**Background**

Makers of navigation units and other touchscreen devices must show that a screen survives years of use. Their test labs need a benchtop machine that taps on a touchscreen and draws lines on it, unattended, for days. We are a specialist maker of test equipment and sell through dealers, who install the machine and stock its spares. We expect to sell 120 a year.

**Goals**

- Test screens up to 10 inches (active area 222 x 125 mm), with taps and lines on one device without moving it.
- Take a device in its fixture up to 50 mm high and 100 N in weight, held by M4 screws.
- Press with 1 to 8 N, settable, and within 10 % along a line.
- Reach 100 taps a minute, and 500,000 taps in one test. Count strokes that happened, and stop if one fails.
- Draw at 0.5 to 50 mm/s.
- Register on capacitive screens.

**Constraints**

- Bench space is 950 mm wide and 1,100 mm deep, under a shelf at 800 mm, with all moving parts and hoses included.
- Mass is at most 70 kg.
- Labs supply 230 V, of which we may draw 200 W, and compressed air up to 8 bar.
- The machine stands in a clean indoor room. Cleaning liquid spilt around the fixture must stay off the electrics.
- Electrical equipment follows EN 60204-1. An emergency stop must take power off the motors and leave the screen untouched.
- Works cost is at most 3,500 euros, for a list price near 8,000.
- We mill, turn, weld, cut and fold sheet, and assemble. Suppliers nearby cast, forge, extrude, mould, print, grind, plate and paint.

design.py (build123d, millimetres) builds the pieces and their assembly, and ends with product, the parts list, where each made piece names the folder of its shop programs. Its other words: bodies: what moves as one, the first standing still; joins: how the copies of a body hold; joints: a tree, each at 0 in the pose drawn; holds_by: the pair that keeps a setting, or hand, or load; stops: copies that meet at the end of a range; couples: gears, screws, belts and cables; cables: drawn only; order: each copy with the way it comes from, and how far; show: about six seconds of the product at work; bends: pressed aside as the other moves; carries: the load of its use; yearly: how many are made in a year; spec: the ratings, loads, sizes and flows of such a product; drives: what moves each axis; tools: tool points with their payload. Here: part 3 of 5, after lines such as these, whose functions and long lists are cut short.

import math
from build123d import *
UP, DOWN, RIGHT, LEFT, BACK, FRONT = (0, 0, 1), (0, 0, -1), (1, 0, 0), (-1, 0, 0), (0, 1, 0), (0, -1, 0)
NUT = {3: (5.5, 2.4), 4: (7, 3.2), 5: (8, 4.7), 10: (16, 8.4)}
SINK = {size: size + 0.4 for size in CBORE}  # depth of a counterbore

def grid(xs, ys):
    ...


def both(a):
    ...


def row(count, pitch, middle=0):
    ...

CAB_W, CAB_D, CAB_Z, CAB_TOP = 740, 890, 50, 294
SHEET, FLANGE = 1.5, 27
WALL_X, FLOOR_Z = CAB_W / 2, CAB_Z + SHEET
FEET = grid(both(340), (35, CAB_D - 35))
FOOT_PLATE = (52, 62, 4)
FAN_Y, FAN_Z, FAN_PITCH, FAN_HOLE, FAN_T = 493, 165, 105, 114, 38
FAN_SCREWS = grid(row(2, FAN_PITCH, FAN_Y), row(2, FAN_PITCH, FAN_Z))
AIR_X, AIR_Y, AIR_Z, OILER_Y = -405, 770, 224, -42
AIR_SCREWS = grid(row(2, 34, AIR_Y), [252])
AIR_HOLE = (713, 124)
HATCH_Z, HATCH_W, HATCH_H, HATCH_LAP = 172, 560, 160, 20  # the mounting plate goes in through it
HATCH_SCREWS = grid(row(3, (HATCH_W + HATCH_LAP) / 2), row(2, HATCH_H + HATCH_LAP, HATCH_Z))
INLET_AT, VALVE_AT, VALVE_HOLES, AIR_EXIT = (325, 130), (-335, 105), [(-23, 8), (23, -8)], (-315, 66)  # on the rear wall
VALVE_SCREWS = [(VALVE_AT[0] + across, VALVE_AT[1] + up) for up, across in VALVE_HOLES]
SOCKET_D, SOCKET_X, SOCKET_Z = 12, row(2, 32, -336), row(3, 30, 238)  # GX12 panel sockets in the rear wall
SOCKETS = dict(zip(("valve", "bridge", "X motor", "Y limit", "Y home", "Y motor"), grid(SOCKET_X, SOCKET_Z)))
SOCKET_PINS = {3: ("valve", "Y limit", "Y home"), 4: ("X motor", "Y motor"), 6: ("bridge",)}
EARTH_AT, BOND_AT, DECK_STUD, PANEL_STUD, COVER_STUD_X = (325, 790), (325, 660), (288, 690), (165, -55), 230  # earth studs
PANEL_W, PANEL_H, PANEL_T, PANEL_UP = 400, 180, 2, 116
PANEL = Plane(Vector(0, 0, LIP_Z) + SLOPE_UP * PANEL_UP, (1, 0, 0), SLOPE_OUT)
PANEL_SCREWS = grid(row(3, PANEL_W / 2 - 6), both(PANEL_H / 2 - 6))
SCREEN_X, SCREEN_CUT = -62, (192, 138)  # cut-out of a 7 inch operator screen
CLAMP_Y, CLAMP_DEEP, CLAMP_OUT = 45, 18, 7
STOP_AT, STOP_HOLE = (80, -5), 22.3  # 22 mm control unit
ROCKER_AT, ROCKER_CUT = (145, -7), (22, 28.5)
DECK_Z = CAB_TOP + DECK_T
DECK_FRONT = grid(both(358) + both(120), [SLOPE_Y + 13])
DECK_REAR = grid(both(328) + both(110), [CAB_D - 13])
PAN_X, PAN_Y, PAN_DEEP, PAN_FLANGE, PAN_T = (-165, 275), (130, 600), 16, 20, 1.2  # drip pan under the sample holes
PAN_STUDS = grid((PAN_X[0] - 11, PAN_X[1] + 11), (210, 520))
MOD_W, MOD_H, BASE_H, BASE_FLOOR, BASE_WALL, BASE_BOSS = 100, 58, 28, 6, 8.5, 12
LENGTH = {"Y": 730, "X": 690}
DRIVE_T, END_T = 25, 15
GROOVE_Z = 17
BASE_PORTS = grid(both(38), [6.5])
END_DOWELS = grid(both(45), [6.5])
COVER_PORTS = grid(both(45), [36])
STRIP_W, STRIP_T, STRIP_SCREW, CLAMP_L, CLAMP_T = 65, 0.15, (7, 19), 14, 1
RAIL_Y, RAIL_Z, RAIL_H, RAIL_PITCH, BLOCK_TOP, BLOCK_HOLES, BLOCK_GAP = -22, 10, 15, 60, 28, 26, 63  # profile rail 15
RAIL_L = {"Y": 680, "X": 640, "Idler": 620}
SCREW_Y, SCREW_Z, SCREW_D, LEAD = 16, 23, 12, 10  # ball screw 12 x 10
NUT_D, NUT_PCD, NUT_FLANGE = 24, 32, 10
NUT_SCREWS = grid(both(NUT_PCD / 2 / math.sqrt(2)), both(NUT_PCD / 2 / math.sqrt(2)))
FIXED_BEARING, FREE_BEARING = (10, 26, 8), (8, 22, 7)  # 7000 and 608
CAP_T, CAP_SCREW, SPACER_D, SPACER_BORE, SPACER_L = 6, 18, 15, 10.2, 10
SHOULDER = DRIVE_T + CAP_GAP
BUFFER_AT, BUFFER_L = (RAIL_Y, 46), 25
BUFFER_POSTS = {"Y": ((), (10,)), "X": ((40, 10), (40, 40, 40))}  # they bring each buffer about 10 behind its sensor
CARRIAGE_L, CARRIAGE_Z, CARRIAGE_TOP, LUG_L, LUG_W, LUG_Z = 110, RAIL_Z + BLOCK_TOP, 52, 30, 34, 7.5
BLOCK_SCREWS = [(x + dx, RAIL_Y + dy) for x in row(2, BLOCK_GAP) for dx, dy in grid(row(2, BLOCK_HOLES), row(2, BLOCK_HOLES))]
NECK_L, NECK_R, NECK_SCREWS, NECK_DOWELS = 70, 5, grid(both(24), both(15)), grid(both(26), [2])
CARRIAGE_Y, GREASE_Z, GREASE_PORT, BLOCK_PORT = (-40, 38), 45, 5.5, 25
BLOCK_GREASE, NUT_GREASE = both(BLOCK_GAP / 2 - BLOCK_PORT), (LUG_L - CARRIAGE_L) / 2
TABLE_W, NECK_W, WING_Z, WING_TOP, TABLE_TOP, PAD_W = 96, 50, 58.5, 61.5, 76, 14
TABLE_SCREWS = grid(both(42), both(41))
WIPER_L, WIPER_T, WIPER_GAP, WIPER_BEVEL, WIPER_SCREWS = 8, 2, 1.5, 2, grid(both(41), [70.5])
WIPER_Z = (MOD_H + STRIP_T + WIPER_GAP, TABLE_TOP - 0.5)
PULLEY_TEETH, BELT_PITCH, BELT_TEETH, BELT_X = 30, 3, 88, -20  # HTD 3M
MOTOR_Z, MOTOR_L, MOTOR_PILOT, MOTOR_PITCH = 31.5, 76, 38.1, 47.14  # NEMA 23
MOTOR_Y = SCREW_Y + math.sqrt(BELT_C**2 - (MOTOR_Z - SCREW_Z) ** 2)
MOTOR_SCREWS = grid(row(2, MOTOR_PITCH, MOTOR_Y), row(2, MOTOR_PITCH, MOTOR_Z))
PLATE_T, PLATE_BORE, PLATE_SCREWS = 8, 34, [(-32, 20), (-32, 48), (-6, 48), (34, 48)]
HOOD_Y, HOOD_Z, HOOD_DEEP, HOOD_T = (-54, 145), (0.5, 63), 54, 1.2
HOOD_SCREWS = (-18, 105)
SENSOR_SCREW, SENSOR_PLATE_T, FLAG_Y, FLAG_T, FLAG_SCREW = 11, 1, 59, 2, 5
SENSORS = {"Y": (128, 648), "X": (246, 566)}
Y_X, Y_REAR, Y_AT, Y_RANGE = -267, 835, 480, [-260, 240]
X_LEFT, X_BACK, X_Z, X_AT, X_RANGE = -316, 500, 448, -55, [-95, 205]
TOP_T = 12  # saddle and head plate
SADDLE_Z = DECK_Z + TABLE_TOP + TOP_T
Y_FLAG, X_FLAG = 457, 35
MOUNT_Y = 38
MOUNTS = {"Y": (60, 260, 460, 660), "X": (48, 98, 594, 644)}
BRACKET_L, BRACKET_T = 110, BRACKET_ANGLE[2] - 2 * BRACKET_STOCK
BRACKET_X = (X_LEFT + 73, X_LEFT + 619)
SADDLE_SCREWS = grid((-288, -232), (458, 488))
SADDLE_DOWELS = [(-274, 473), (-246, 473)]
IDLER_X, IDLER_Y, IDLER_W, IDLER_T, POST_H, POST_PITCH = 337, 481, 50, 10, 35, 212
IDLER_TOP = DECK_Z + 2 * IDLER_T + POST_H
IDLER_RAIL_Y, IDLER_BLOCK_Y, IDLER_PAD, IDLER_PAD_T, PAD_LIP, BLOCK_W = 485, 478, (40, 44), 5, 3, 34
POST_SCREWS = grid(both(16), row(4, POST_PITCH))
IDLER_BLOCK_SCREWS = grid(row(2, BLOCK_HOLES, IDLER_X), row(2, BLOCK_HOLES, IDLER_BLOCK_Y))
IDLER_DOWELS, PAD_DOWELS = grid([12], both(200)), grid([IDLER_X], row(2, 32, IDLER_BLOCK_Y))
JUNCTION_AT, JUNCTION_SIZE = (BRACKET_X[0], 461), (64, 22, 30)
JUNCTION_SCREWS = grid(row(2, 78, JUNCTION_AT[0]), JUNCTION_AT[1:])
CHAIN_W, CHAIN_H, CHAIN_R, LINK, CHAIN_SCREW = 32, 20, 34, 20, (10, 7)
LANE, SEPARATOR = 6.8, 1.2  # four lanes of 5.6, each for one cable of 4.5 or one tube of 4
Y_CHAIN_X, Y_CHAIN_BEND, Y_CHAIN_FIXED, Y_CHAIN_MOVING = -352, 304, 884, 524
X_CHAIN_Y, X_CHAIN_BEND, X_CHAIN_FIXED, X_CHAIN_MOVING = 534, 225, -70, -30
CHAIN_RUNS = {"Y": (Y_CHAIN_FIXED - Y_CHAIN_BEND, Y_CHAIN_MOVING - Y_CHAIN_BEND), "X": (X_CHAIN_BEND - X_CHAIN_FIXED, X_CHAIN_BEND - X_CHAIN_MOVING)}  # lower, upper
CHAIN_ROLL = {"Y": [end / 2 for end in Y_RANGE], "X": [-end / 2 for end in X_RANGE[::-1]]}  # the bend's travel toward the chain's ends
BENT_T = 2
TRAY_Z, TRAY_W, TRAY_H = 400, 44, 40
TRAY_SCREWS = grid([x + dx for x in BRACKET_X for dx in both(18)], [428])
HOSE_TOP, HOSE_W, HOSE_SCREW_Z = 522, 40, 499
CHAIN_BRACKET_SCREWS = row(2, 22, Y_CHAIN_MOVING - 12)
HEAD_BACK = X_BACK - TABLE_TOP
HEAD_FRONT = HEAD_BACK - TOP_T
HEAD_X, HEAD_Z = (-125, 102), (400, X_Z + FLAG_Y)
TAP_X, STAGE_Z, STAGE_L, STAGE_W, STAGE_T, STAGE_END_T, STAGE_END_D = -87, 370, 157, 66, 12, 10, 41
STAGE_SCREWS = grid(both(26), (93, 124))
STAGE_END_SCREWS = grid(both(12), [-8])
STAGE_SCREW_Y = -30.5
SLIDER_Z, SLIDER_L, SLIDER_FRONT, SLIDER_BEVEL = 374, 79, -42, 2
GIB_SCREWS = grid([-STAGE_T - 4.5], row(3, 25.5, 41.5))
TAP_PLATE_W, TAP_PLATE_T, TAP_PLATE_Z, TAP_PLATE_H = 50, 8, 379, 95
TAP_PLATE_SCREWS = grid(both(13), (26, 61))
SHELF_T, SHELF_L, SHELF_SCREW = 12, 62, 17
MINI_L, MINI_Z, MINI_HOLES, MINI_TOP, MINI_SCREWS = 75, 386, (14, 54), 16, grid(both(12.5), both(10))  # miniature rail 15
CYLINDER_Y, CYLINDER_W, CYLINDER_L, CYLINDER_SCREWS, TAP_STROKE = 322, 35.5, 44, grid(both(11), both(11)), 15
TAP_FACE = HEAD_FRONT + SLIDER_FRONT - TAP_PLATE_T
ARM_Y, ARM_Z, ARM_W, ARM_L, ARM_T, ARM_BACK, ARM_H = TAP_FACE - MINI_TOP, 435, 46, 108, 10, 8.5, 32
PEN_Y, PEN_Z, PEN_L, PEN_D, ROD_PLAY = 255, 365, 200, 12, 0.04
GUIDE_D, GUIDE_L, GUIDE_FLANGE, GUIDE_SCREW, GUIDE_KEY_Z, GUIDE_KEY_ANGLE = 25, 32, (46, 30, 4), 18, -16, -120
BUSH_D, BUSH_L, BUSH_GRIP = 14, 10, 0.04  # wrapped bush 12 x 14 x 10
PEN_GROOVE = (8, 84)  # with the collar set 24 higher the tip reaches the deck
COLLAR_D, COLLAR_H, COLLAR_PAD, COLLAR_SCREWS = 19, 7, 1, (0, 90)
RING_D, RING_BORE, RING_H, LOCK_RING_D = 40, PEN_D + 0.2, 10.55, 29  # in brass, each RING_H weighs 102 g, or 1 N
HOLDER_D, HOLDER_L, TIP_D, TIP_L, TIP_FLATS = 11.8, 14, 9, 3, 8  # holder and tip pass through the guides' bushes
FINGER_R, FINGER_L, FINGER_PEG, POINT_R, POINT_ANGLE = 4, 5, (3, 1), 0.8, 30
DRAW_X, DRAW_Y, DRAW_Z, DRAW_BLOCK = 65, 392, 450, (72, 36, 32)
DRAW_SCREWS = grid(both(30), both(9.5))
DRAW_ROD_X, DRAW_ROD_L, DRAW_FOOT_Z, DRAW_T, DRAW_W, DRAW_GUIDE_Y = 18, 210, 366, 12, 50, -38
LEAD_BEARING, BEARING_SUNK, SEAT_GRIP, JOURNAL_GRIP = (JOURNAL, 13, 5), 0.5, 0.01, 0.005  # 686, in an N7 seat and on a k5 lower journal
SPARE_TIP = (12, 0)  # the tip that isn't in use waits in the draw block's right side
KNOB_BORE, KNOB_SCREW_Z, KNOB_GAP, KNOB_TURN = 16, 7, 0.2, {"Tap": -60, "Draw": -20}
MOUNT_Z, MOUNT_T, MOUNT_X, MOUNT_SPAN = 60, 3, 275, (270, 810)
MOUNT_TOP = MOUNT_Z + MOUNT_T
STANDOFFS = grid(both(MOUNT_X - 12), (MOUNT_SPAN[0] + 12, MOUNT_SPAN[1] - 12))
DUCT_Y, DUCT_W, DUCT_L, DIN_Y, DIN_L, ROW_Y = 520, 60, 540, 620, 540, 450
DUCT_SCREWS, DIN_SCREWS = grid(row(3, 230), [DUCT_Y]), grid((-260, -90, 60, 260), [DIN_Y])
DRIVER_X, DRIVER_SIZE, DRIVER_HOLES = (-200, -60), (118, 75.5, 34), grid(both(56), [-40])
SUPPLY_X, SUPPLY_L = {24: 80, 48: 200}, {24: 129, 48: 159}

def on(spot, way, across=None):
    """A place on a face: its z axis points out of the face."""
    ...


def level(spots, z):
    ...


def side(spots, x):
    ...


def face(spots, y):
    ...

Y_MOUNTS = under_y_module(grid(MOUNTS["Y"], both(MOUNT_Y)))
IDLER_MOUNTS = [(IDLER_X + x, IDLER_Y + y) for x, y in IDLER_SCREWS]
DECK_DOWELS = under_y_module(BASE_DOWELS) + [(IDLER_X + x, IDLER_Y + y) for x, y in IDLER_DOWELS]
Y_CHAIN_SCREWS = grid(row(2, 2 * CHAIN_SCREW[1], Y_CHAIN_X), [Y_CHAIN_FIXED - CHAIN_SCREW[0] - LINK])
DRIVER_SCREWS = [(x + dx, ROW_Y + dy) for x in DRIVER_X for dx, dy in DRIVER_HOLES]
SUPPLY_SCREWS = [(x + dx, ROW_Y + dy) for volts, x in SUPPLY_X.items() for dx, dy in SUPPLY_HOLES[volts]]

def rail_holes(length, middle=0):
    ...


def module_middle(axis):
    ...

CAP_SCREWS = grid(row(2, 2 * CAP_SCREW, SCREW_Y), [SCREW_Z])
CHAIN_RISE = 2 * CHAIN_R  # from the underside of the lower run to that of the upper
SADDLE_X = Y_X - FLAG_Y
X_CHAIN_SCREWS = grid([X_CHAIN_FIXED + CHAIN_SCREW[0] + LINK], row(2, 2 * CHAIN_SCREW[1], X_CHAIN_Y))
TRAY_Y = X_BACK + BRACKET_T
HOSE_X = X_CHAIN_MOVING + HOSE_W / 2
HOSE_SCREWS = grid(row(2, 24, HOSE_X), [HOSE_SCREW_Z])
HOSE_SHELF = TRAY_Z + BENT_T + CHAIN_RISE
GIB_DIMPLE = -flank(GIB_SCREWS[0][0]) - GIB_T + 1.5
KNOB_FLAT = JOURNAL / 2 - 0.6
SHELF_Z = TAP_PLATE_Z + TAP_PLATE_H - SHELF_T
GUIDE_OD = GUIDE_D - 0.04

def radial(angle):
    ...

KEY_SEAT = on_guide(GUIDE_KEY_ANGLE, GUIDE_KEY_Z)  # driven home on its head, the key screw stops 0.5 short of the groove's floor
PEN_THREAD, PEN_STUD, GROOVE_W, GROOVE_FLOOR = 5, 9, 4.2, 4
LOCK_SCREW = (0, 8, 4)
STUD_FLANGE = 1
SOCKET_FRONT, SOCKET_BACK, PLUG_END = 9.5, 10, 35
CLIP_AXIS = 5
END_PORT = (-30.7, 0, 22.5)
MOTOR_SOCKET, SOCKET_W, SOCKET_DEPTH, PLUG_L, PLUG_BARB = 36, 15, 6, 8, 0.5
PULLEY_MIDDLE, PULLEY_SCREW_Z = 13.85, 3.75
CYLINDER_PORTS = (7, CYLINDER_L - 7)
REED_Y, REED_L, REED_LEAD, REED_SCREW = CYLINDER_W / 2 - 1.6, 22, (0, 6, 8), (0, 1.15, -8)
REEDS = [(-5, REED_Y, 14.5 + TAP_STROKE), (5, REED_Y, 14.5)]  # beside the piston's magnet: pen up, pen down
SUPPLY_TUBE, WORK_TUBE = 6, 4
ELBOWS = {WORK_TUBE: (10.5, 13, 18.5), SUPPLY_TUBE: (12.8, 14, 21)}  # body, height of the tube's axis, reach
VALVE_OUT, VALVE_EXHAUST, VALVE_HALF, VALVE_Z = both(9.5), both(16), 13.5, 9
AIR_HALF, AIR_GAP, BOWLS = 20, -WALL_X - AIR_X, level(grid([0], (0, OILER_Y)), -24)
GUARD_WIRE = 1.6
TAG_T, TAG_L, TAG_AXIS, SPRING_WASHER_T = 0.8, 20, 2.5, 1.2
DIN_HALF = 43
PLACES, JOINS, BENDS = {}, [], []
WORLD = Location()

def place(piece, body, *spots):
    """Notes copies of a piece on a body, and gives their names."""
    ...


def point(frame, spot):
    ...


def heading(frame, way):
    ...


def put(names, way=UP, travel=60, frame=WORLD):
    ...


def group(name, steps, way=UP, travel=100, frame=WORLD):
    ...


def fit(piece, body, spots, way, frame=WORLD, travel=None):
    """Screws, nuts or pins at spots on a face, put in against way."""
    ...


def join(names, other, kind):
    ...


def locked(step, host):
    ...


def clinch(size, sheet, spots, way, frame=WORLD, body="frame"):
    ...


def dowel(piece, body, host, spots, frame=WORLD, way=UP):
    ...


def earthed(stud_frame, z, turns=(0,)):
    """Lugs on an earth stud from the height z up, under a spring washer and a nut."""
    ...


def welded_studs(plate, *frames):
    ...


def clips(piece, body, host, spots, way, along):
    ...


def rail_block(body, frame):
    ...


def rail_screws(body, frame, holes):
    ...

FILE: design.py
def module(axis, frame, at, fixed, moving, wall, leads):
    """One linear module with its carriage at x = at, its sensors on that wall and its motor's leads that way."""
    length, spindle, rotor = LENGTH[axis], axis.lower() + " screw", axis.lower() + " rotor"
    end, carriage = length - END_T, frame * Pos(at, 0, 0)
    run = (0, MOTOR_Y - SCREW_Y, MOTOR_Z - SCREW_Z)

    def here(piece, body, spot=WORLD, way=UP, travel=60):
        return put(place(piece, body, frame * spot), way, travel, frame)

    def coaxial(x, across=BACK):
        return frame * on((x, SCREW_Y, SCREW_Z), RIGHT, across)

    def bearing(kind, x):
        return place(f"{kind} bearing inner ring", spindle, coaxial(x)) + place(f"{kind} bearing outer ring", fixed, coaxial(x))

    def buffer(x, way, posts):
        stack = [fit(f"Buffer post M4x{post}", fixed, side([BUFFER_AT], x + way[0] * sum(posts[:k])), way, frame) for k, post in enumerate(posts)]
        return stack + [fit("Buffer", fixed, side([BUFFER_AT], x + way[0] * sum(posts)), way, frame)]

    def pulley_screws(body, hub, pulley):
        return [locked(fit("Set screw M4x6", body, [spot], way, hub), pulley) for spot, way in (((10, 0, PULLEY_SCREW_Z), RIGHT), ((0, 9.5, PULLEY_SCREW_Z), BACK))]

    base = place(f"{axis} base", fixed, frame)
    rail = frame * Pos(module_middle(axis), RAIL_Y, RAIL_Z)
    steps = [{"put": base}, put(place(f"{axis} rail", fixed, rail), UP, 60, frame), rail_screws(fixed, rail, rail_holes(RAIL_L[axis]))]
    steps += [put(rail_block(moving, carriage * Pos(x, RAIL_Y, RAIL_Z)), RIGHT, length, frame) for x in row(2, BLOCK_GAP)]
    steps += [fit("Grease port ring", moving, level(grid(BLOCK_GREASE, [RAIL_Y]), CARRIAGE_Z - 0.6), UP, carriage)]
    steps += [dowel("Dowel pin 4x12", fixed, base, side(END_DOWELS, x - 7 * way[0]), frame, way) for x, way in ((DRIVE_T, LEFT), (end, RIGHT))]
    sensors = [frame * on((x, wall * MOD_W / 2, GROOVE_Z), (0, wall, 0), (-wall, 0, 0)) for x in SENSORS[axis]]
    steps += [put(place("Square nut M3", fixed, *[s * Pos(x, 0, -3.3) for s in sensors for x in both(SENSOR_SCREW)]), RIGHT, length, frame)]

    screw = place(f"{axis} ball screw", spindle, coaxial(SHOULDER, run))
    nut = place(f"{axis} ball nut", moving, coaxial(at - CARRIAGE_L / 2))
    slide = place("Carriage", moving, carriage)
    greased = [{"put": slide}, locked(fit("Set screw M4x4", moving, [(NUT_GREASE, SCREW_Y, CARRIAGE_TOP - 0.2)], UP, carriage), slide),
               fit("Funnel nipple", moving, face(grid(BLOCK_GREASE, [GREASE_Z]), CARRIAGE_Y[0]), FRONT, carriage),
               fit("Funnel nipple", moving, [(NUT_GREASE, CARRIAGE_Y[1], GREASE_Z)], BACK, carriage)]
    steps += group(f"{axis} screw", [
        {"put": screw + nut}, *group(f"{axis} carriage", greased, RIGHT, length, frame),
        fit("Cap screw M4x16", moving, level(NUT_SCREWS, -NUT_FLANGE), DOWN, coaxial(at - CARRIAGE_L / 2)),
        put(bearing("Floating", end + 1), RIGHT, 20, frame),
        put(place("Circlip", spindle, coaxial(end + 1 + FREE_BEARING[2])), RIGHT, 10, frame)], UP, 80, frame)
    steps += [fit("Cap screw M4x14", moving, level(BLOCK_SCREWS, CARRIAGE_TOP - SINK[4]), UP, carriage)]

    steps += group(f"{axis} drive end", [
        {"put": place("Drive block", fixed, frame)},
        *[put(bearing("Fixed", SHOULDER - k * FIXED_BEARING[2]), RIGHT, 30, frame) for k in (2, 1)],
        put(place("Bearing cap", fixed, coaxial(SHOULDER)), RIGHT, 20, frame),
        fit("Cap screw M4x14", fixed, side(CAP_SCREWS, SHOULDER + CAP_T), RIGHT, frame),  # tightened in turn to 2 N m
        *buffer(DRIVE_T, RIGHT, BUFFER_POSTS[axis][0])], LEFT, 130, frame)
    spacer = coaxial(SHOULDER - 2 * FIXED_BEARING[2] - SPACER_L)
    lock_nut = spacer * Pos(0, 0, -8)
    steps += [fit("Cap screw M4x30", fixed, side(BASE_PORTS, SINK[4]), LEFT, frame), put(place("Bearing spacer", spindle, spacer), LEFT, 50, frame),
              put(place("Lock nut", spindle, lock_nut), LEFT, 40, frame), fit("Set screw M3x3", spindle, [LOCK_SCREW], BACK, lock_nut)]
    steps += group(f"{axis} far end", [{"put": place("End block", fixed, frame * Pos(end, 0, 0))}, *buffer(end, LEFT, BUFFER_POSTS[axis][1])], RIGHT, 170, frame)
    steps += [fit("Cap screw M4x20", fixed, side(BASE_PORTS, length - SINK[4]), RIGHT, frame)]

    steps += [dowel("Dowel pin 4x12", moving, slide, level(NECK_DOWELS, CARRIAGE_TOP - 7), carriage)]
    table = place("Slide table", moving, carriage)
    neck = fit("Cap screw M5x12", moving, level(NECK_SCREWS, WING_TOP - SINK[5]), UP, carriage)
    steps += [put(table, UP, 40, frame), neck]
    tips = {turn: carriage * Rot(0, 0, turn) * Pos(CARRIAGE_L / 2, 0, 0) for turn in (0, 180)}
    tapes = place("Glide tape", moving, *[tip * Pos((NECK_L - CARRIAGE_L) / 2, 0, WING_TOP) for tip in tips.values()])
    join(tapes, table, "glue")  # self-adhesive
    steps += [put(tapes, UP, 20, frame)]
    for turn, way in ((0, BACK), (180, FRONT)):
        cover, magnet = (place(f"{axis} {piece}", fixed, frame * Pos(module_middle(axis), 0, 0) * Rot(0, 0, turn)) for piece in ("side cover", "magnet strip"))
        join(magnet, cover, "glue")  # self-adhesive
        steps += group(f"{axis} cover {turn}", [{"put": cover}, put(magnet, UP, 10, frame)], way, 60, frame)
    steps += [fit("Cap screw M4x30", fixed, side(COVER_PORTS, SINK[4]), LEFT, frame), fit("Cap screw M4x20", fixed, side(COVER_PORTS, length - SINK[4]), RIGHT, frame)]
    clamps = (STRIP_SCREW[0], length - STRIP_SCREW[0])
    strip = place(f"{axis} cover strip", fixed, frame * Pos(0, 0, MOD_H))
    BENDS.extend(strip + [presser] for presser in table + neck["put"] + tapes)
    steps += [put(strip, UP, 60, frame), put(place("Strip clamp", fixed, *[frame * Pos(x, 0, MOD_H + STRIP_T) for x in clamps]), UP, 20, frame),
              fit("Pan screw M3x8", fixed, level(grid(clamps, both(STRIP_SCREW[1])), MOD_H + STRIP_T + CLAMP_T), UP, frame)]
    for turn, tip in tips.items():
        cap, wiper = place("Wiper cap", moving, tip), place("Wiper", moving, tip * Pos(0, 0, WIPER_Z[0] - WIPER_T))
        join(wiper, cap, "glue")
        BENDS.extend(strip + [presser] for presser in cap + wiper)
        steps += group(f"{axis} wiper {turn}", [{"put": cap}, put(wiper, DOWN, 10, frame)], UP, 30, frame)
        steps += [fit("Cap screw M3x10", moving, side(WIPER_SCREWS, WIPER_L - SINK[3]), RIGHT, tip)]

    steps += [here("Motor plate", fixed, way=LEFT), fit("Washer M5", fixed, side(PLATE_SCREWS, -PLATE_T), LEFT, frame),
              fit("Cap screw M5x16", fixed, side(PLATE_SCREWS, -PLATE_T - 1), LEFT, frame)]
    flange = frame * on((0, MOTOR_Y, MOTOR_Z), LEFT, run)
    case = frame * on((0, MOTOR_Y, MOTOR_Z), LEFT, leads)
    stator, shaft_ = place("Motor stator", fixed, case), place("Motor rotor", rotor, flange)
    motor_hub, screw_hub = flange * Pos(0, 0, -BELT_X - PULLEY_MIDDLE), coaxial(BELT_X - PULLEY_MIDDLE, run)
    pulleys = place("Pulley", spindle, screw_hub) + place("Pulley", rotor, motor_hub)
    caps, plug = place("Motor end caps", fixed, case), place("Motor plug", fixed, case)
    join(plug, caps, "snap")
    steps += group(f"{axis} motor", [{"put": stator + caps + shaft_}, put(plug, RIGHT, 15, case), put(pulleys[1:], LEFT, 30, frame), *pulley_screws(rotor, motor_hub, pulleys[1:])], RIGHT, 40, frame)
    belt = place("Belt", fixed, coaxial(BELT_X, run))
    steps += [fit("Cap screw M4x12", fixed, side(MOTOR_SCREWS, 5), RIGHT, frame), put(pulleys[:1], LEFT, 40, frame), *pulley_screws(spindle, screw_hub, pulleys),
              {"put": belt, "in_place": "wound"},  # laid on with the motor plate slid in; then the plate is drawn out and its screws are tightened
              here("Belt cover", fixed, way=LEFT, travel=70),
              fit("Pan screw M3x6", fixed, level(grid([-PLATE_T / 2], HOOD_SCREWS), HOOD_Z[1]), UP, frame)]
    if axis == "Y":  # on the bridge this end of the cover faces the saddle and has no screw, so that the cover comes off in place
        steps += [fit("Pan screw M3x6", fixed, [(-PLATE_T / 2, HOOD_Y[0], MOTOR_Z)], FRONT, frame)]
    steps += [put(place(piece, fixed, *sensors), (0, wall, 0), 30, frame) for piece in ("Sensor plate", "Photo sensor")]
    steps += [fit("Pan screw M3x8", fixed, level(grid(both(SENSOR_SCREW), [0]), 3), UP, sensor) for sensor in sensors]

    along = heading(frame, RIGHT)
    joints = [{"name": spindle, "type": "hinge", "on": fixed, "moves": spindle, "at": point(frame, (DRIVE_T, SCREW_Y, SCREW_Z)), "axis": along},
              {"name": rotor, "type": "hinge", "on": fixed, "moves": rotor, "at": point(frame, (0, MOTOR_Y, MOTOR_Z)), "axis": along}]
    couples = [{"follows": spindle, "drive": axis.lower(), "ratio": -360 / LEAD * sum(along), "between": screw + nut, "unit": True},
               {"follows": rotor, "drive": spindle, "between": pulleys[::-1], "belt": belt[0]}]
    drive = {"joint": axis.lower(), "by": stator + shaft_, "rated": 600, "peak": 650, "speed": 50}  # 1.1 N m at 300 rpm, 1:1, 10 mm lead
    return steps, joints, couples, drive


MAIN_EARTH, BONDING = Pos(*EARTH_AT, CAB_Z), Pos(*BOND_AT, CAB_Z)
SECOND_LUG = SHEET + TAG_T + SPRING_WASHER_T + NUT[5][1]  # the incoming earth has a nut of its own
DECK_EARTH, PANEL_EARTH = on((*DECK_STUD, CAB_TOP), DOWN, RIGHT), PANEL.location * on((*PANEL_STUD, 0), DOWN, FRONT)
COVER_EARTH = on((COVER_STUD_X, CAB_D + SHEET, HATCH_Z), FRONT, LEFT)
MAINS_X, MAINS_Z, MAINS_CLIPS = WALL_X - SHEET - CLIP_AXIS, row(2, 7, 136.5), row(3, 170, 490)
X_LEAD_Y, X_LEAD_CLIPS = row(2, 4, 492), (-155, -20, 130)
Y_LEAD_Z, Y_LEAD_CLIPS = row(2, 4, DECK_Z + 8.5), (277, 575, 770)
VALVE = on((VALVE_AT[0], CAB_D, VALVE_AT[1]), BACK, UP)
WORK_ELBOWS, SUPPLY_ELBOW = [VALVE * on((x, VALVE_HALF, VALVE_Z), BACK, UP) for x in VALVE_OUT], VALVE * on((0, -VALVE_HALF, VALVE_Z), FRONT, UP)


def socket_frame(lead):
    return on((SOCKETS[lead][0], CAB_D - SHEET, SOCKETS[lead][1]), BACK, LEFT)


def cabinet_steps():
    tray, front, rear = (place(f"Cabinet {name}", "frame", WORLD) for name in ("tray", "front", "rear"))
    plates, nuts = place("Foot plate", "frame", *[Pos(spot) for spot in level(FEET, FLOOR_Z)]), fit("Weld nut M10", "frame", level(FEET, FLOOR_Z + FOOT_PLATE[2]), UP)
    standoffs, post = fit("Standoff M4x10", "frame", level(STANDOFFS, CAB_Z), UP), fit("Earth stud", "frame", level([EARTH_AT, BOND_AT], CAB_Z), UP)
    join(front + rear + plates, tray, "weld")  # MIG, stitched from inside
    for nut, plate in zip(nuts["put"], plates):
        join([nut], [plate], "weld")
    join(standoffs["put"] + post["put"], tray, "press")
    steps = [{"put": tray}, put(plates, UP, 20), nuts, put(standoffs["put"] + post["put"], DOWN, 20), clinch(4, tray, side(AIR_SCREWS, SHEET - WALL_X), RIGHT)]
    steps += group("front", [{"put": front}, clinch(5, front, level(DECK_FRONT, CAB_TOP - SHEET), DOWN), clinch(4, front, level(PANEL_SCREWS, -SHEET), DOWN, PANEL.location)], FRONT, 150)
    steps += group("rear", [{"put": rear}, clinch(5, rear, level(DECK_REAR, CAB_TOP - SHEET), DOWN), clinch(4, rear, face(HATCH_SCREWS, CAB_D - SHEET), FRONT),
                            clinch(3, rear, face(VALVE_SCREWS, CAB_D - SHEET), FRONT)], BACK, 60)
    for k, (x, y) in enumerate(FEET):
        foot = place("Foot base", "frame", Pos(x, y, 0)) + place("Foot stud", "frame", Pos(x, y, 0))
        steps += group(f"foot {k + 1}", [{"put": foot}, fit("Nut M10", "frame", [(x, y, CAB_Z - NUT[10][1])], UP, travel=40)], DOWN, 40)

    fan = on((SHEET + FAN_T - WALL_X, FAN_Y, FAN_Z), LEFT, BACK)
    steps += [put(place("Fan frame", "frame", fan) + place("Fan rotor", "frame", fan), RIGHT),
              put(place("Fan guard", "frame", on((-WALL_X, FAN_Y, FAN_Z), LEFT, BACK)), LEFT),
              fit("Cap screw M4x50", "frame", side(FAN_SCREWS, -WALL_X - GUARD_WIRE), LEFT), fit("Nylon nut M4", "frame", side(FAN_SCREWS, SHEET + FAN_T - WALL_X), RIGHT)]

    air = Pos(AIR_X, AIR_Y, AIR_Z)
    unit = place("Air unit", "frame", air) + place("Air bowl", "frame", *[air * Pos(spot) for spot in BOWLS]) + place("Regulator ring", "frame", air * Pos(0, 0, 26))
    unit += place("Oiler dome", "frame", air * Pos(0, OILER_Y, 14)) + place("Gauge dial", "frame", air * on((-AIR_HALF - 27.5, 0, 4), LEFT))
    steps += group("air unit", [{"put": unit}, fit("Air plug", "frame", [(0, AIR_HALF, 0)], BACK, air), fit("Oiler fitting", "frame", [(0, OILER_Y - AIR_HALF, 0)], FRONT, air)], LEFT)
    steps += [fit("Pan screw M4x8", "frame", side(AIR_SCREWS, -WALL_X - 2), LEFT), fit("Tube grommet", "frame", side([AIR_HOLE], SHEET - WALL_X), LEFT)]
    steps += [{"put": place(f"Socket {pins} pins", "frame", *map(socket_frame, leads)), "path": [[0, -60, 0], [60, 0, 0], [0, 0, 120]]} for pins, leads in SOCKET_PINS.items()]
    steps += [fit("Socket nut", "frame", face(SOCKETS.values(), CAB_D), BACK), fit("Tube grommet", "frame", face([AIR_EXIT], CAB_D - SHEET), BACK),
              clips("Mains clip", "frame", tray, side(grid(MAINS_CLIPS, [sum(MAINS_Z) / 2]), WALL_X - SHEET), LEFT, BACK)]
    valve = [{"put": place("Valve body", "frame", VALVE) + place("Valve coil", "frame", VALVE)}, put(place("Work elbow", "frame", *WORK_ELBOWS), BACK, 15, VALVE),
             put(place("Supply elbow", "frame", SUPPLY_ELBOW), FRONT, 15, VALVE), fit("Silencer", "frame", face(grid(VALVE_EXHAUST, [VALVE_Z]), -VALVE_HALF), FRONT, VALVE)]
    steps += group("valve", valve, BACK, 40) + [fit("Cap screw M3x25", "frame", face(VALVE_SCREWS, CAB_D + 2 * VALVE_Z), BACK)]  # outside: its oiled exhaust stays off the electrics
    inlet = place("Mains inlet", "frame", on((INLET_AT[0], CAB_D, INLET_AT[1]), BACK, LEFT))
    join(inlet, rear, "snap")
    return steps + [put(inlet, BACK)] + earthed(MAIN_EARTH, SHEET) + earthed(MAIN_EARTH, SECOND_LUG, [180]) + earthed(BONDING, SHEET, (180, 90, 0))


DIN_X = {"PLC": -180, "Terminal row": -20, "Contactor": 130, "Breaker": 210}

def mounting_plate_steps():
    rail = place("DIN rail", "frame", Pos(0, DIN_Y, MOUNT_TOP))
    duct, lid = (place(piece, "frame", Pos(0, DUCT_Y, MOUNT_TOP)) for piece in ("Wire duct", "Duct lid"))
    join(lid, duct, "snap")
    plate = place("Mounting plate", "frame", Pos(0, 0, MOUNT_Z))
    steps = [{"put": plate}, clinch(4, plate, level(DUCT_SCREWS + DIN_SCREWS + DRIVER_SCREWS, MOUNT_Z), DOWN),
             put(rail), fit("Pan screw M4x8", "frame", level(DIN_SCREWS, MOUNT_TOP + 1), UP),
             put(duct, UP, 80), fit("Pan screw M4x8", "frame", level(DUCT_SCREWS, MOUNT_TOP + 2), UP), put(lid)]
    for piece, x in DIN_X.items():
        unit = place(piece, "frame", Pos(x, DIN_Y, MOUNT_TOP))
        join(unit, rail, "snap")
        steps += [put(unit)]
    steps += [put(place("Stepper driver", "frame", Pos(x, ROW_Y, MOUNT_TOP)) + place("Driver plugs", "frame", Pos(x, ROW_Y, MOUNT_TOP))) for x in DRIVER_X]
    steps += [put(place(f"Supply {volts} V", "frame", Pos(x, ROW_Y, MOUNT_TOP))) for volts, x in SUPPLY_X.items()]
    steps += [fit("Pan screw M4x10", "frame", level(DRIVER_SCREWS, MOUNT_TOP + 3), UP), fit("Pan screw M3x5", "frame", level(SUPPLY_SCREWS, MOUNT_Z), DOWN)]
    through_hatch = {"put": ["@mounting plate"], "path": [[0, 0, 45], [0, CAB_D - MOUNT_SPAN[0] + 20, 0]]}
    return [{"group": "mounting plate", "steps": steps}, through_hatch, fit("Pan screw M4x8", "frame", level(STANDOFFS, MOUNT_TOP), UP)]


FACIA = PANEL.location * Pos(0, 0, PANEL_T)


def panel_steps():
    panel = place("Control panel", "frame", PANEL.location)
    screen, stop, switch = FACIA * Pos(SCREEN_X, 0), FACIA * Pos(*STOP_AT), FACIA * Pos(*ROCKER_AT)
    display = [name for piece in ("case", "foil", "glass") for name in place(f"Screen {piece}", "frame", screen)]
    rocker = place("Rocker housing", "frame", switch) + place("Rocker", "rocker", switch)
    join(display[1:], display, "glue")
    join(rocker[:1], panel, "snap")
    steps = [{"put": panel}, welded_studs(panel, PANEL_EARTH), *earthed(PANEL_EARTH, STUD_FLANGE), put(display, UP, 50, FACIA)]
    for turn in (0, 180):
        hooks = [screen * Rot(0, 0, turn) * Pos(SCREEN_CUT[0] / 2 - 0.5, y, 0) for y in both(CLAMP_Y)]
        steps += [put(place("Screen clamp", "frame", *hooks), RIGHT, 10, hooks[0])]
        steps += [fit("Pan screw M4x25", "frame", [(CLAMP_OUT, 0, -PANEL_T - 25)], DOWN, hook) for hook in hooks]
    steps += [put(place("Stop button collar", "frame", stop) + place("Stop button head", "stop", stop), UP, 30, FACIA),
              put(place("Stop button ring nut", "frame", stop * Pos(0, 0, -PANEL_T - 6)), DOWN, 30, FACIA), put(place("Stop button contacts", "frame", stop), DOWN, 30, FACIA),
              put(rocker, UP, 40, FACIA)]
    return group("panel", steps, UP, 80, FACIA) + [fit("Pan screw M4x8", "frame", level(PANEL_SCREWS, 0), UP, FACIA)]


Y_FRAME = on((Y_X, Y_REAR, DECK_Z), UP, FRONT)
X_FRAME = on((X_LEFT, X_BACK, X_Z), FRONT, RIGHT)
CARRIAGE_AT = {"Y": Y_REAR - Y_AT, "X": X_AT - X_LEFT}
Y_STEPS, Y_JOINTS, Y_COUPLES, Y_DRIVE = module("Y", Y_FRAME, CARRIAGE_AT["Y"], "frame", "bridge", -1, BACK)
X_STEPS, X_JOINTS, X_COUPLES, X_DRIVE = module("X", X_FRAME, CARRIAGE_AT["X"], "bridge", "head", 1, DOWN)
IDLER_RAIL = on((IDLER_X, IDLER_RAIL_Y, IDLER_TOP), UP, BACK)
Y_CHAIN = on((Y_CHAIN_X, Y_CHAIN_BEND, DECK_Z + CHAIN_H / 2 + CHAIN_R), UP, BACK)
X_CHAIN = on((X_CHAIN_BEND, X_CHAIN_Y, TRAY_Z + BENT_T + CHAIN_H / 2 + CHAIN_R), UP, LEFT)
SPANS = {"y chain front span": 0.325, "y chain rear span": 0.675}  # how far along from the bend's links to the end's
SPAN_HOLDERS = {"y chain front span": ("y chain bend", 0), "y chain rear span": ("bridge", 1)}


def deck_steps():
    deck, idler = place("Deck", "frame", Pos(0, 0, CAB_TOP)), Pos(IDLER_X, IDLER_Y, DECK_Z)
    runner = IDLER_RAIL * Pos(IDLER_BLOCK_Y - IDLER_RAIL_Y, 0, 0)
    ladder = [{"put": place("Idler sole", "frame", idler)}, put(place("Idler post", "frame", *[idler * Pos(0, y, IDLER_T) for y in row(4, POST_PITCH)])),
              put(place("Idler beam", "frame", idler * Pos(0, 0, IDLER_T + POST_H))), fit("Cap screw M4x50", "frame", level(POST_SCREWS, SINK[4]), DOWN, idler),
              put(place("Idler rail", "frame", IDLER_RAIL)), rail_screws("frame", IDLER_RAIL, [0]),
              put(rail_block("bridge", runner), FRONT, 400), fit("Rail block nipple", "bridge", [END_PORT], LEFT, runner)]
    steps = [{"put": deck}, welded_studs(deck, DECK_EARTH, *[on(spot, DOWN) for spot in level(PAN_STUDS, CAB_TOP)]), *earthed(DECK_EARTH, STUD_FLANGE),
             dowel("Spring pin 4x16", "frame", deck, level(DECK_DOWELS, CAB_TOP + 16)), *group("Y module", Y_STEPS), *group("idler", ladder),
             fit("Cap screw M5x16", "frame", level(Y_MOUNTS + IDLER_MOUNTS, CAB_TOP), DOWN), put(place("Drip pan", "frame", Pos(0, 0, CAB_TOP)), DOWN, 30),
             fit("Washer M5", "frame", level(PAN_STUDS, CAB_TOP - PAN_T), DOWN), fit("Nut M5", "frame", level(PAN_STUDS, CAB_TOP - PAN_T - 1), DOWN),
             clips("Tie mount", "frame", ["Y base-1"], side(grid(Y_LEAD_CLIPS, [sum(Y_LEAD_Z) / 2]), Y_X - MOD_W / 2), LEFT, BACK)]
    return group("deck", steps) + [fit("Countersunk screw M5x12", "frame", level(DECK_FRONT + DECK_REAR, DECK_Z), UP)]


def bridge_steps():
    seat_ = Pos(Y_X, Y_AT, SADDLE_Z - TOP_T)
    saddle, pad = place("Saddle", "bridge", seat_), place("Idler pad", "bridge", Pos(IDLER_X, IDLER_BLOCK_Y, SADDLE_Z - IDLER_PAD_T))
    flag = on((SADDLE_X, Y_FLAG, SADDLE_Z - TOP_T / 2), LEFT, BACK)
    chain = place("Y chain run", "frame", Y_CHAIN) + place("Y chain loop", "y chain bend", Y_CHAIN) + place("Y chain end", "bridge", Y_CHAIN)
    chain += [place(body.capitalize(), body, Y_CHAIN * Pos(-part * CHAIN_ROLL["Y"][0], 0, 0))[0] for body, part in SPANS.items()]
    pulled = grid(row(2, 2 * CHAIN_SCREW[1], Y_CHAIN_X), [Y_CHAIN_MOVING - CHAIN_SCREW[0]])
    bracket, tray = place("Chain bracket", "bridge", Pos(SADDLE_X, Y_CHAIN_MOVING, SADDLE_Z)), place("Chain tray", "bridge", Pos(0, TRAY_Y, TRAY_Z))
    left, right = (grid(xs, both(MOUNT_Y)) for xs in (MOUNTS["X"][:2], MOUNTS["X"][2:]))
    return [put(saddle), fit("Cap screw M5x16", "bridge", [(y, x, TOP_T - SINK[5]) for x, y in TABLE_SCREWS], UP, seat_),
            put(place("Sensor flag", "bridge", flag), LEFT, 20), fit("Pan screw M3x8", "bridge", level(grid(both(FLAG_SCREW), [0]), FLAG_T), UP, flag),
            *group("chain bracket", [{"put": bracket}, clinch(4, bracket, level(pulled, DECK_Z + CHAIN_RISE - BENT_T), DOWN, body="bridge")], LEFT, 60),
            fit("Pan screw M3x8", "bridge", side(grid(CHAIN_BRACKET_SCREWS, [SADDLE_Z - TOP_T / 2]), SADDLE_X - BENT_T), LEFT),
            put(chain, LEFT), fit("Countersunk screw M4x8", "frame", level(Y_CHAIN_SCREWS, DECK_Z + 3), UP),
            fit("Countersunk screw M4x8", "bridge", level(pulled, DECK_Z + CHAIN_RISE + 3), UP),
            dowel("Dowel pin 4x16", "bridge", saddle, level(SADDLE_DOWELS, SADDLE_Z - 7)),
            put(place("Left bracket", "bridge", Pos(BRACKET_X[0], X_BACK, SADDLE_Z))), fit("Cap screw M5x16", "bridge", level(SADDLE_SCREWS, SADDLE_Z + BRACKET_T - SINK[5]), UP),
            *group("idler pad", [{"put": pad}, dowel("Dowel pin 4x12", "bridge", pad, level(PAD_DOWELS, SADDLE_Z - IDLER_PAD_T + 0.5))], UP, 60),
            put(place("Right bracket", "bridge", Pos(BRACKET_X[1], X_BACK, SADDLE_Z))), fit("Cap screw M4x14", "bridge", level(IDLER_BLOCK_SCREWS, SADDLE_Z + BRACKET_T - SINK[5]), UP),
            *group("X module", X_STEPS, UP, 200), fit("Cap screw M5x16", "bridge", level(left, SINK[5] - BRACKET_T), DOWN, X_FRAME),
            fit("Washer M5", "bridge", level(right, SINK[6] - BRACKET_T), DOWN, X_FRAME), fit("Cap screw M5x16", "bridge", level(right, SINK[6] - BRACKET_T - 1), DOWN, X_FRAME),
            # The bridge is run from end to end and draws the idler rail parallel; each screw is tightened right behind the block.
            rail_screws("frame", IDLER_RAIL, [x for x in rail_holes(RAIL_L["Idler"]) if x]),
            *group("chain tray", [{"put": tray}, clinch(4, tray, level(X_CHAIN_SCREWS, TRAY_Z), DOWN, body="bridge")], BACK, 60),
            put(place("Junction box", "bridge", Pos(JUNCTION_AT[0], TRAY_Y, JUNCTION_AT[1])), BACK),
            fit("Pan screw M4x10", "bridge", face(TRAY_SCREWS + JUNCTION_SCREWS, TRAY_Y + BENT_T), BACK),
            clips("Lead clip", "bridge", ["X base-1"], level(grid(X_LEAD_CLIPS, [sum(X_LEAD_Y) / 2]), X_Z + MOD_W / 2), UP, RIGHT)]


def pen_guide(name, body, frame):
    """A guide with its two bushes, dropped into its seat and screwed down."""
    guide = place("Pen guide", body, frame)
    upper, lower = (place("Guide bush", body, frame * Pos(0, 0, z)) for z in (GUIDE_FLANGE[2] - BUSH_L, -GUIDE_L))
    join(upper + lower, guide, "press")
    return group(name, [{"put": guide}, put(upper, UP, 15), put(lower, DOWN, 15)], UP, 45) + [fit("Countersunk screw M3x12", body, level(grid(both(GUIDE_SCREW), [0]), GUIDE_FLANGE[2]), UP, frame)]


def lead_plate(plate, fixed, spindle, seat_frame, screw=None):
    """A plate with a lead screw's ball bearing; seat_frame looks out of the bearing's seat. The lower one is pressed onto its screw through the plate's hole."""
    spot = seat_frame * Pos(0, 0, -BEARING_SUNK - LEAD_BEARING[2])
    inner, outer = place("Lead bearing inner ring", spindle, spot), place("Lead bearing outer ring", fixed, spot)
    join(outer, plate, "press")
    if screw:
        join(inner, screw, "press")
    return [{"put": plate}, put(inner + outer, UP, 15, seat_frame)]


def knob_steps(station, spot):
    body, frame = station.lower() + " knob", spot * Pos(0, 0, KNOB_GAP) * Rot(0, 0, KNOB_TURN[station])
    grip = place(f"{station} knob", body, frame)
    return [put(grip, UP, 30), locked(fit("Set screw M4x6", body, [(0, -KNOB_FLAT - 6, KNOB_SCREW_Z)], FRONT, frame), grip)]


STAGE = Pos(TAP_X, HEAD_FRONT, STAGE_Z)
CYLINDER = Pos(TAP_X, CYLINDER_Y, SHELF_Z + SHELF_T)
FLOW_CONTROLS = [CYLINDER * on((-CYLINDER_W / 2, 0, z), LEFT, way) for z, way in zip(CYLINDER_PORTS, ((0, -1, 1), UP))]
TIP_Z = PEN_Z - HOLDER_L - TIP_L - FINGER_L
TAP_RANGE = [STAGE_Z - SLIDER_Z, STAGE_Z + STAGE_L - SLIDER_Z - SLIDER_L]
PEN_FLOAT = ARM_Z + ARM_T / 2 + GUIDE_KEY_Z - PEN_Z - PEN_GROOVE[0] + (GROOVE_W - 3) / 2  # the groove's lower end meets the key screw


def tap_station_steps():
    slider, lower, upper = Pos(TAP_X, HEAD_FRONT, SLIDER_Z), STAGE * Rot(0, 180, 0), STAGE * Pos(0, 0, STAGE_L)
    adjusters = [[{"put": place("Cap screw M4x20", "tap slide", slider * on((GIB_DIMPLE - 20, y, z), LEFT))},
                  put(place("Nut M4", "tap slide", slider * on((-STAGE_W / 2, y, z), LEFT)), RIGHT, 20)] for y, z in GIB_SCREWS]
    screw = place("Tap lead screw", "tap knob", STAGE * Pos(0, STAGE_SCREW_Y, 0) * Rot(0, 0, KNOB_TURN["Tap"]))
    stage = [{"put": place("Stage base", "head", STAGE)}, put(place("Stage slider", "tap slide", slider), UP, 180), put(place("Gib", "tap slide", slider), UP, 180),
             *[step for k, adjuster in enumerate(adjusters) for step in group(f"gib screw {k + 1}", adjuster, LEFT, 22)], put(screw, UP, 120)]
    for name, end, pressed in (("upper", upper, None), ("lower", lower, screw)):
        plate = lead_plate(place("Stage end plate", "head", end), "head", "tap knob", end * on((0, STAGE_SCREW_Y, 0), DOWN), pressed)
        stage += [*group(f"{name} stage end", plate, UP, 30, end), fit("Cap screw M4x12", "head", level(STAGE_END_SCREWS, STAGE_END_T - SINK[4]), UP, end)]
    stage += knob_steps("Tap", upper * Pos(0, STAGE_SCREW_Y, STAGE_END_T))
    steps = group("stage", stage, FRONT) + [fit("Cap screw M4x16", "head", face(STAGE_SCREWS, SINK[4] - STAGE_T), FRONT, STAGE)]

    plate, shelf = Pos(TAP_X, HEAD_FRONT + SLIDER_FRONT, TAP_PLATE_Z), Pos(TAP_X, TAP_FACE, SHELF_Z)
    cylinder = place("Cylinder body", "tap slide", CYLINDER) + place("Cylinder rod", "tap arm", CYLINDER)
    rail = on((TAP_X, TAP_FACE, MINI_Z), FRONT, UP)
    reeds = [place("Reed switch", "tap slide", CYLINDER * Pos(spot)) + place("Reed switch screw", "tap slide", CYLINDER * Pos(spot) * on(REED_SCREW, BACK)) for spot in REEDS]
    coupler = [place(f"Floating joint {part}", "tap arm", Pos(TAP_X, CYLINDER_Y, ARM_Z + ARM_T / 2))[0] for part in ("stud", "case")]
    join(coupler[:1], cylinder[1:], "glue")  # thread lock
    steps += group("tap plate", [
        {"put": place("Tap plate", "tap slide", plate)}, put(place("Tap rail", "tap slide", rail), FRONT, 15), fit("Cap screw M3x12", "tap slide", level(grid(MINI_HOLES, [0]), 5.5), UP, rail),
        put(place("Cylinder shelf", "tap slide", shelf), FRONT, 20),
        fit("Cap screw M4x12", "tap slide", face(grid(both(SHELF_SCREW), [TAP_PLATE_H - SHELF_T / 2]), -SINK[4]), BACK, plate),
        put(cylinder, UP, 30), fit("Cap screw M5x16", "tap slide", level(CYLINDER_SCREWS, SINK[5] - SHELF_T), DOWN, CYLINDER),
        *[put(place("Flow control needle", "tap slide", spot) + place("Flow control elbow", "tap slide", spot), LEFT, 20) for spot in FLOW_CONTROLS],
        *[put(reed, UP, 50) for reed in reeds], put(coupler, DOWN, 20)], FRONT)
    runner, arm = rail * Pos(ARM_Z - MINI_Z, 0, 0), Pos(TAP_X, ARM_Y, ARM_Z)
    steps += [fit("Cap screw M4x10", "tap slide", face(TAP_PLATE_SCREWS, SINK[4] - TAP_PLATE_T), FRONT, plate),
              put(place("Tap block", "tap arm", runner) + place("Tap block caps", "tap arm", runner), DOWN, 75),
              put(place("Tap arm", "tap arm", arm), LEFT, 60)]
    steps += [fit("Cap screw M3x12", "tap arm", face(MINI_SCREWS, -ARM_BACK), FRONT, arm),
              locked(fit("Cap screw M6x20", "tap arm", [(TAP_X, CYLINDER_Y, ARM_Z - ARM_T / 2)], DOWN), coupler[1:])]

    guide, rod = Pos(TAP_X, PEN_Y, ARM_Z + ARM_T / 2), Pos(TAP_X, PEN_Y, PEN_Z)
    collar, nose = guide * Pos(0, 0, GUIDE_FLANGE[2] + COLLAR_PAD), rod * Pos(0, 0, -HOLDER_L)
    lock = collar * Pos(0, 0, COLLAR_H + 7 * RING_H) * Rot(0, 0, -90)  # its screws face the front and the right

    def collar_screws(frame):
        return [fit("Collar screw", "pen", [radial(angle) * ((PEN_D - ROD_PLAY) / 2 + 4) + Vector(0, 0, COLLAR_H / 2)], radial(angle), frame) for angle in COLLAR_SCREWS]
    steps += pen_guide("tap guide", "tap arm", guide) + [fit("Set screw M4x4", "tap arm", [(0, -GUIDE_OD / 2 - 4, -ARM_T / 2)], FRONT, guide)]
    pen, ring, pad = place("Pen rod", "pen", rod * Rot(0, 0, GUIDE_KEY_ANGLE)), place("Pen collar", "pen", collar), place("Collar pad", "pen", collar * Pos(0, 0, -COLLAR_PAD))
    tip, finger = place("Stylus tip", "pen", nose), place("Finger", "pen", nose * Pos(0, 0, -TIP_L))
    join(pad, ring, "glue")  # self-adhesive
    join(finger, tip, "glue")
    steps += group("pen", [
        {"put": pen}, *group("collar", [{"put": ring}, put(pad, DOWN, 10)], UP, 140),
        *collar_screws(collar),
        *[put(place(f"{size} ring weight", "pen", collar * Pos(0, 0, COLLAR_H + below * RING_H)), UP, 140) for size, below in (("Large", 0), ("Middle", 4), ("Small", 6))],
        put(place("Lock ring", "pen", lock), UP, 140), *collar_screws(lock),
        locked(put(place("Tip holder", "pen", rod), DOWN, 12), pen), put(tip, DOWN, 10), put(finger, DOWN, 10)], UP, 120)
    # The one key screw goes with the pen: with it out, the whole pen lifts from one guide and drops into the other.
    return steps + [fit("Countersunk screw M3x8", "tap arm", [KEY_SEAT], radial(GUIDE_KEY_ANGLE), guide)]


DRAW = Pos(DRAW_X, DRAW_Y, DRAW_FOOT_Z + DRAW_T)
DRAW_RANGE = [DECK_Z + GUIDE_L - DRAW_FOOT_Z - DRAW_T, DRAW_Z - DRAW_BLOCK[2] / 2 - DRAW_FOOT_Z - DRAW_T]


def draw_station_steps():
    middle, rods = Pos(DRAW_X, DRAW_Y, DRAW_Z), grid(both(DRAW_ROD_X), [0])
    nut = place("Draw block", "head", middle)
    upper, lower = (place("Guide bush", "head", *[middle * Pos(x, y, z) for x, y in rods]) for z in (DRAW_BLOCK[2] / 2 - BUSH_L, -DRAW_BLOCK[2] / 2))
    join(upper + lower, nut, "press")
    guide = DRAW * Pos(0, DRAW_GUIDE_Y, 0)
    head, screw = DRAW * Pos(0, 0, DRAW_ROD_L), place("Draw lead screw", "draw knob", DRAW * Rot(0, 0, KNOB_TURN["Draw"]))
    foot = lead_plate(place("Draw foot", "draw slide", DRAW * Pos(0, 0, -DRAW_T)), "draw slide", "draw knob", DRAW, screw) + pen_guide("draw guide", "draw slide", guide)
    top = lead_plate(place("Draw top", "draw slide", head), "draw slide", "draw knob", head * on((0, 0, 0), DOWN))
    steps = [{"put": nut}, put(upper, UP, 15), put(lower, DOWN, 15), put(screw, UP, 120),
             put(place("Guide rod", "draw slide", *[DRAW * Pos(x, y, 0) for x, y in rods]), UP, 120), *group("draw foot", foot, DOWN, 30),
             fit("Cap screw M5x16", "draw slide", level(rods, SINK[5] - DRAW_T), DOWN, DRAW), *group("draw top", top, UP, 40),
             fit("Cap screw M5x16", "draw slide", level(rods, DRAW_T - SINK[5]), UP, head), *knob_steps("Draw", head * Pos(0, 0, DRAW_T)),
             put(place("Drawing tip", "head", middle * on((DRAW_BLOCK[0] / 2, *SPARE_TIP), LEFT)), RIGHT, 10)]
    return group("draw station", steps, FRONT) + [fit("Cap screw M4x40", "head", face(DRAW_SCREWS, HEAD_FRONT - DRAW_Y - DRAW_BLOCK[1] + SINK[4]), FRONT, middle)]


def head_steps():
    plate, flag = Pos(X_AT, HEAD_BACK, X_Z), Pos(X_FLAG, HEAD_BACK - TOP_T / 2, HEAD_Z[1])
    chain = place("X chain run", "bridge", X_CHAIN) + place("X chain loop", "x chain bend", X_CHAIN) + place("X chain end", "head", X_CHAIN)
    pulled = grid([X_CHAIN_MOVING + CHAIN_SCREW[0]], row(2, 2 * CHAIN_SCREW[1], X_CHAIN_Y))
    bracket = place("Hose bracket", "head", Pos(HOSE_X, HEAD_FRONT, HOSE_TOP))
    return [put(place("Head plate", "head", plate), FRONT), fit("Cap screw M5x16", "head", face(TABLE_SCREWS, SINK[5] - TOP_T), FRONT, plate),
            put(place("Sensor flag", "head", flag), UP, 20), fit("Pan screw M3x8", "head", level(grid(both(FLAG_SCREW), [0]), FLAG_T), UP, flag),
            *group("hose bracket", [{"put": bracket}, clinch(4, bracket, level(pulled, HOSE_SHELF - BENT_T), DOWN, body="head")], UP, 80),
            fit("Pan screw M4x10", "head", face(HOSE_SCREWS, HEAD_FRONT - BENT_T), FRONT),
            put(chain, BACK), fit("Countersunk screw M4x8", "bridge", level(X_CHAIN_SCREWS, TRAY_Z + BENT_T + 3), UP),
            fit("Countersunk screw M4x8", "head", level(pulled, HOSE_SHELF + 3), UP)]


def rear_cover_steps():
    cover, post = place("Rear cover", "frame", on((0, CAB_D, HATCH_Z), BACK, LEFT)), place("Earth stud", "frame", COVER_EARTH)
    join(post, cover, "press")
    return group("rear cover", [{"put": cover}, put(post, BACK, 20), *earthed(COVER_EARTH, SHEET)], BACK, 60) + [fit("Pan screw M4x8", "frame", face(HATCH_SCREWS, CAB_D + SHEET), BACK)]


ORDER = cabinet_steps() + mounting_plate_steps() + deck_steps() + bridge_steps() + head_steps() + tap_station_steps() + draw_station_steps() + panel_steps() + rear_cover_steps()
ORDER += [put(place(f"Plug {pins} pins", "frame", *map(socket_frame, leads)), BACK, 15) for pins, leads in SOCKET_PINS.items()]


def copies(piece, shape):
    return [spot * shape for spot in PLACES[piece]]


# ---------------------------------------------------------------- cables and tubes

def cable(d, finish, *legs):
    """Each leg is a body and the corners on it: x, y, z, and the bend's radius if it is more than usual."""
    corners = [(body, Vector(spot[:3]), spot[3] if len(spot) > 3 else 3.4 * d) for body, *spots in legs for spot in spots]
    ways = [(b[1] - a[1]).normalized() for a, b in zip(corners, corners[1:])]
    through = [(*corners[0][:2], ways[0])]
    for (body, spot, radius), a, b in zip(corners[1:], ways, ways[1:]):
        cut = radius * math.tan(math.radians(a.get_angle(b)) / 2)
        through += [(body, spot - a * cut, a), (body, spot + b * cut, b)] if cut > 0.5 else [(body, spot, a)]
    through += [(*corners[-1][:2], ways[-1])]
    through = [here for here, before in zip(through, [None, *through]) if before is None or (here[1] - before[1]).length > 0.5]
    return {"d": d, "finish": finish, "through": [[body, [round(v, 2) for v in spot], [round(v, 4) for v in way]] for body, spot, way in through]}


DIN_FRONT, DIN_REAR, HIGH, LOW, ROW_Z = DIN_Y - DIN_HALF, DIN_Y + DIN_HALF, MOUNT_TOP + 44, MOUNT_TOP + 32, MOUNT_TOP + 16
DUCT_END = -DUCT_L / 2 - 25
BLACK, GREY, EARTH, TUBE = "black rubber", "grey plastic", "#9bb52a plastic", "#eeeeee plastic"


def ducted(start, lane, *rest):
    """From a terminal through the nearest slot of the duct, along a lane in it, and out to the next spot."""
    return ["frame", start, (start[0], DUCT_Y + lane, start[2]), (rest[0][0], DUCT_Y + lane, rest[0][2]), *rest]


def behind_panel(x, y, deep):
    """Runs square up to the back of a unit in the control panel."""
    return point(FACIA, (x, y, -deep - 45)), point(FACIA, (x, y, -deep))


def to_socket(lead, before=50):
    """Inside the cabinet, square up to the back of a socket."""
    return [point(socket_frame(lead), (0, 0, -SOCKET_BACK - out)) for out in (before, 0)]


def from_plug(lead, x, z):
    """Out of its plug and up to the deck; the lower leads pass behind the upper."""
    y = CAB_D + PLUG_END + 18 + (SOCKET_Z[-1] - SOCKETS[lead][1]) / 6
    return point(socket_frame(lead), (0, 0, PLUG_END)), (SOCKETS[lead][0], y, SOCKETS[lead][1]), (x, y, z)


def at_lug(stud_frame, z, turn=0, straight=25):
    """The end of an earth wire in its lug, and its first corner."""
    return [point(stud_frame * Rot(0, 0, turn), (0, TAG_L + out, z + TAG_AXIS)) for out in (0, straight)]


LANES, CHAIN_CABLE, REED_CABLE = row(4, LANE), 4.5, 2.6  # the chains bend their thickest cables to 7.5 diameters
Y_LOW, X_LOW, BEHIND = DECK_Z + CHAIN_H / 2, TRAY_Z + BENT_T + CHAIN_H / 2, X_BACK + 56
TUBE_TOP, TUBE_RISE = 648, X_CHAIN_MOVING - 40


def through_chain(chain, axis, lane, fixed, moving):
    """The legs from the fixed end round the bend to the moving end."""
    lower, upper = CHAIN_RUNS[axis]
    spans = [[body, point(chain, (part * upper, lane, CHAIN_R))] for body, part in SPANS.items() if axis == "Y"]
    return ([fixed, point(chain, (lower, lane, -CHAIN_R))], [axis.lower() + " chain bend", *[(*point(chain, (-CHAIN_R, lane, z)), CHAIN_R) for z in both(CHAIN_R)]],
            *spans, [moving, point(chain, (upper, lane, CHAIN_R))])


def through_y_chain(start, lane, *beyond):
    return ["frame", *start], *through_chain(Y_CHAIN, "Y", -lane, "frame", "bridge"), ["bridge", (Y_CHAIN_X + lane, beyond[0][1], Y_LOW + CHAIN_RISE), *beyond]


def air_tube(valve_elbow, y, y_lane, x_lane, elbow):
    x, _, z = end = point(valve_elbow, (ELBOWS[WORK_TUBE][2] - 2, 0, ELBOWS[WORK_TUBE][1]))
    lane, socket = X_CHAIN_Y + x_lane, point(elbow, (40, 0, 10))
    return cable(WORK_TUBE, TUBE, *through_y_chain([end, (x, y, z), (Y_CHAIN_X + y_lane, y, Y_LOW)], y_lane, (-315, BEHIND - y_lane, X_LOW), (-275, lane, X_LOW)),
                 *through_chain(X_CHAIN, "X", -x_lane, "bridge", "head"), ["head", (TUBE_RISE, lane, X_LOW + CHAIN_RISE), (TUBE_RISE, lane, TUBE_TOP, 100)],
                 ["tap slide", (socket[0], socket[1], TUBE_TOP, 90), socket, point(elbow, (18, 0, 10))])


def at_junction(dx, way):
    """The last corner before the top or the underside of the junction box, and the cable's end."""
    return [(JUNCTION_AT[0] + dx, TRAY_Y + JUNCTION_SIZE[1] / 2, JUNCTION_AT[1] + way * (JUNCTION_SIZE[2] / 2 + out)) for out in (14, 0)]


def reed_lead(reed, dx, x_lane):
    """Over the hose bracket, and in a hanging loop to the tap slide."""
    lane, x, top = X_CHAIN_Y + x_lane, HOSE_X + dx, HOSE_TOP + REED_CABLE / 2 + 0.2
    end = point(CYLINDER * Pos(reed), REED_LEAD)
    return cable(REED_CABLE, GREY, ["bridge", *at_junction(3 * dx, -1)[::-1], (JUNCTION_AT[0] + 60, lane, X_LOW)], *through_chain(X_CHAIN, "X", -x_lane, "bridge", "head"),
                 ["head", (X_CHAIN_MOVING - 20, lane, X_LOW + CHAIN_RISE), (X_CHAIN_MOVING - 20, lane, top), (x, X_CHAIN_Y - 28, top), (x, HEAD_FRONT - 16, top), (x - 14, HEAD_FRONT - 24, 468)],
                 ["tap slide", (x - 26, end[1] + 12, 468), (x - 36, end[1] + 12, end[2]), (end[0], end[1] + 12, end[2]), end])


def to_plc(x, lead):
    return [(x, DIN_REAR, HIGH), (x, 690, HIGH), *to_socket(lead)]


def x_sensor_lead(x, dx, y):
    top, (corner, end) = X_Z + MOD_W / 2 + CLIP_AXIS, at_junction(dx, 1)
    return cable(3, BLACK, ["bridge", end, (*corner[:2], top), (corner[0], y, top), (x - 60, y, top), (x - 30, X_BACK - GROOVE_Z, top + 4), (x - 6.5, X_BACK - GROOVE_Z, top + 4)])


def y_sensor_lead(y, lead, z):
    x = Y_X - MOD_W / 2 - CLIP_AXIS
    return cable(3, BLACK, ["frame", *from_plug(lead, x - 4, z), (x - 4, Y_REAR - 10, z), (x, Y_REAR - 40, z), (x, y + 50, z), (SADDLE_X - 1, y + 28, DECK_Z + GROOVE_Z),
                            (SADDLE_X - 1, y + 6.5, DECK_Z + GROOVE_Z)])


Y_LEADS, X_LEADS = point(Y_FRAME, (MOTOR_L - 6, MOTOR_Y + MOTOR_SOCKET + PLUG_L, MOTOR_Z)), point(X_FRAME, (MOTOR_L - 6, MOTOR_Y, MOTOR_Z - MOTOR_SOCKET - PLUG_L))
SUPPLY_END = point(SUPPLY_ELBOW, (ELBOWS[SUPPLY_TUBE][2] - 2, 0, ELBOWS[SUPPLY_TUBE][1]))
INLET_TABS, EARTH_Z, AIR_OUT = CAB_D - 31, FLOOR_Z + TAG_AXIS, AIR_Y + OILER_Y - AIR_HALF - 14
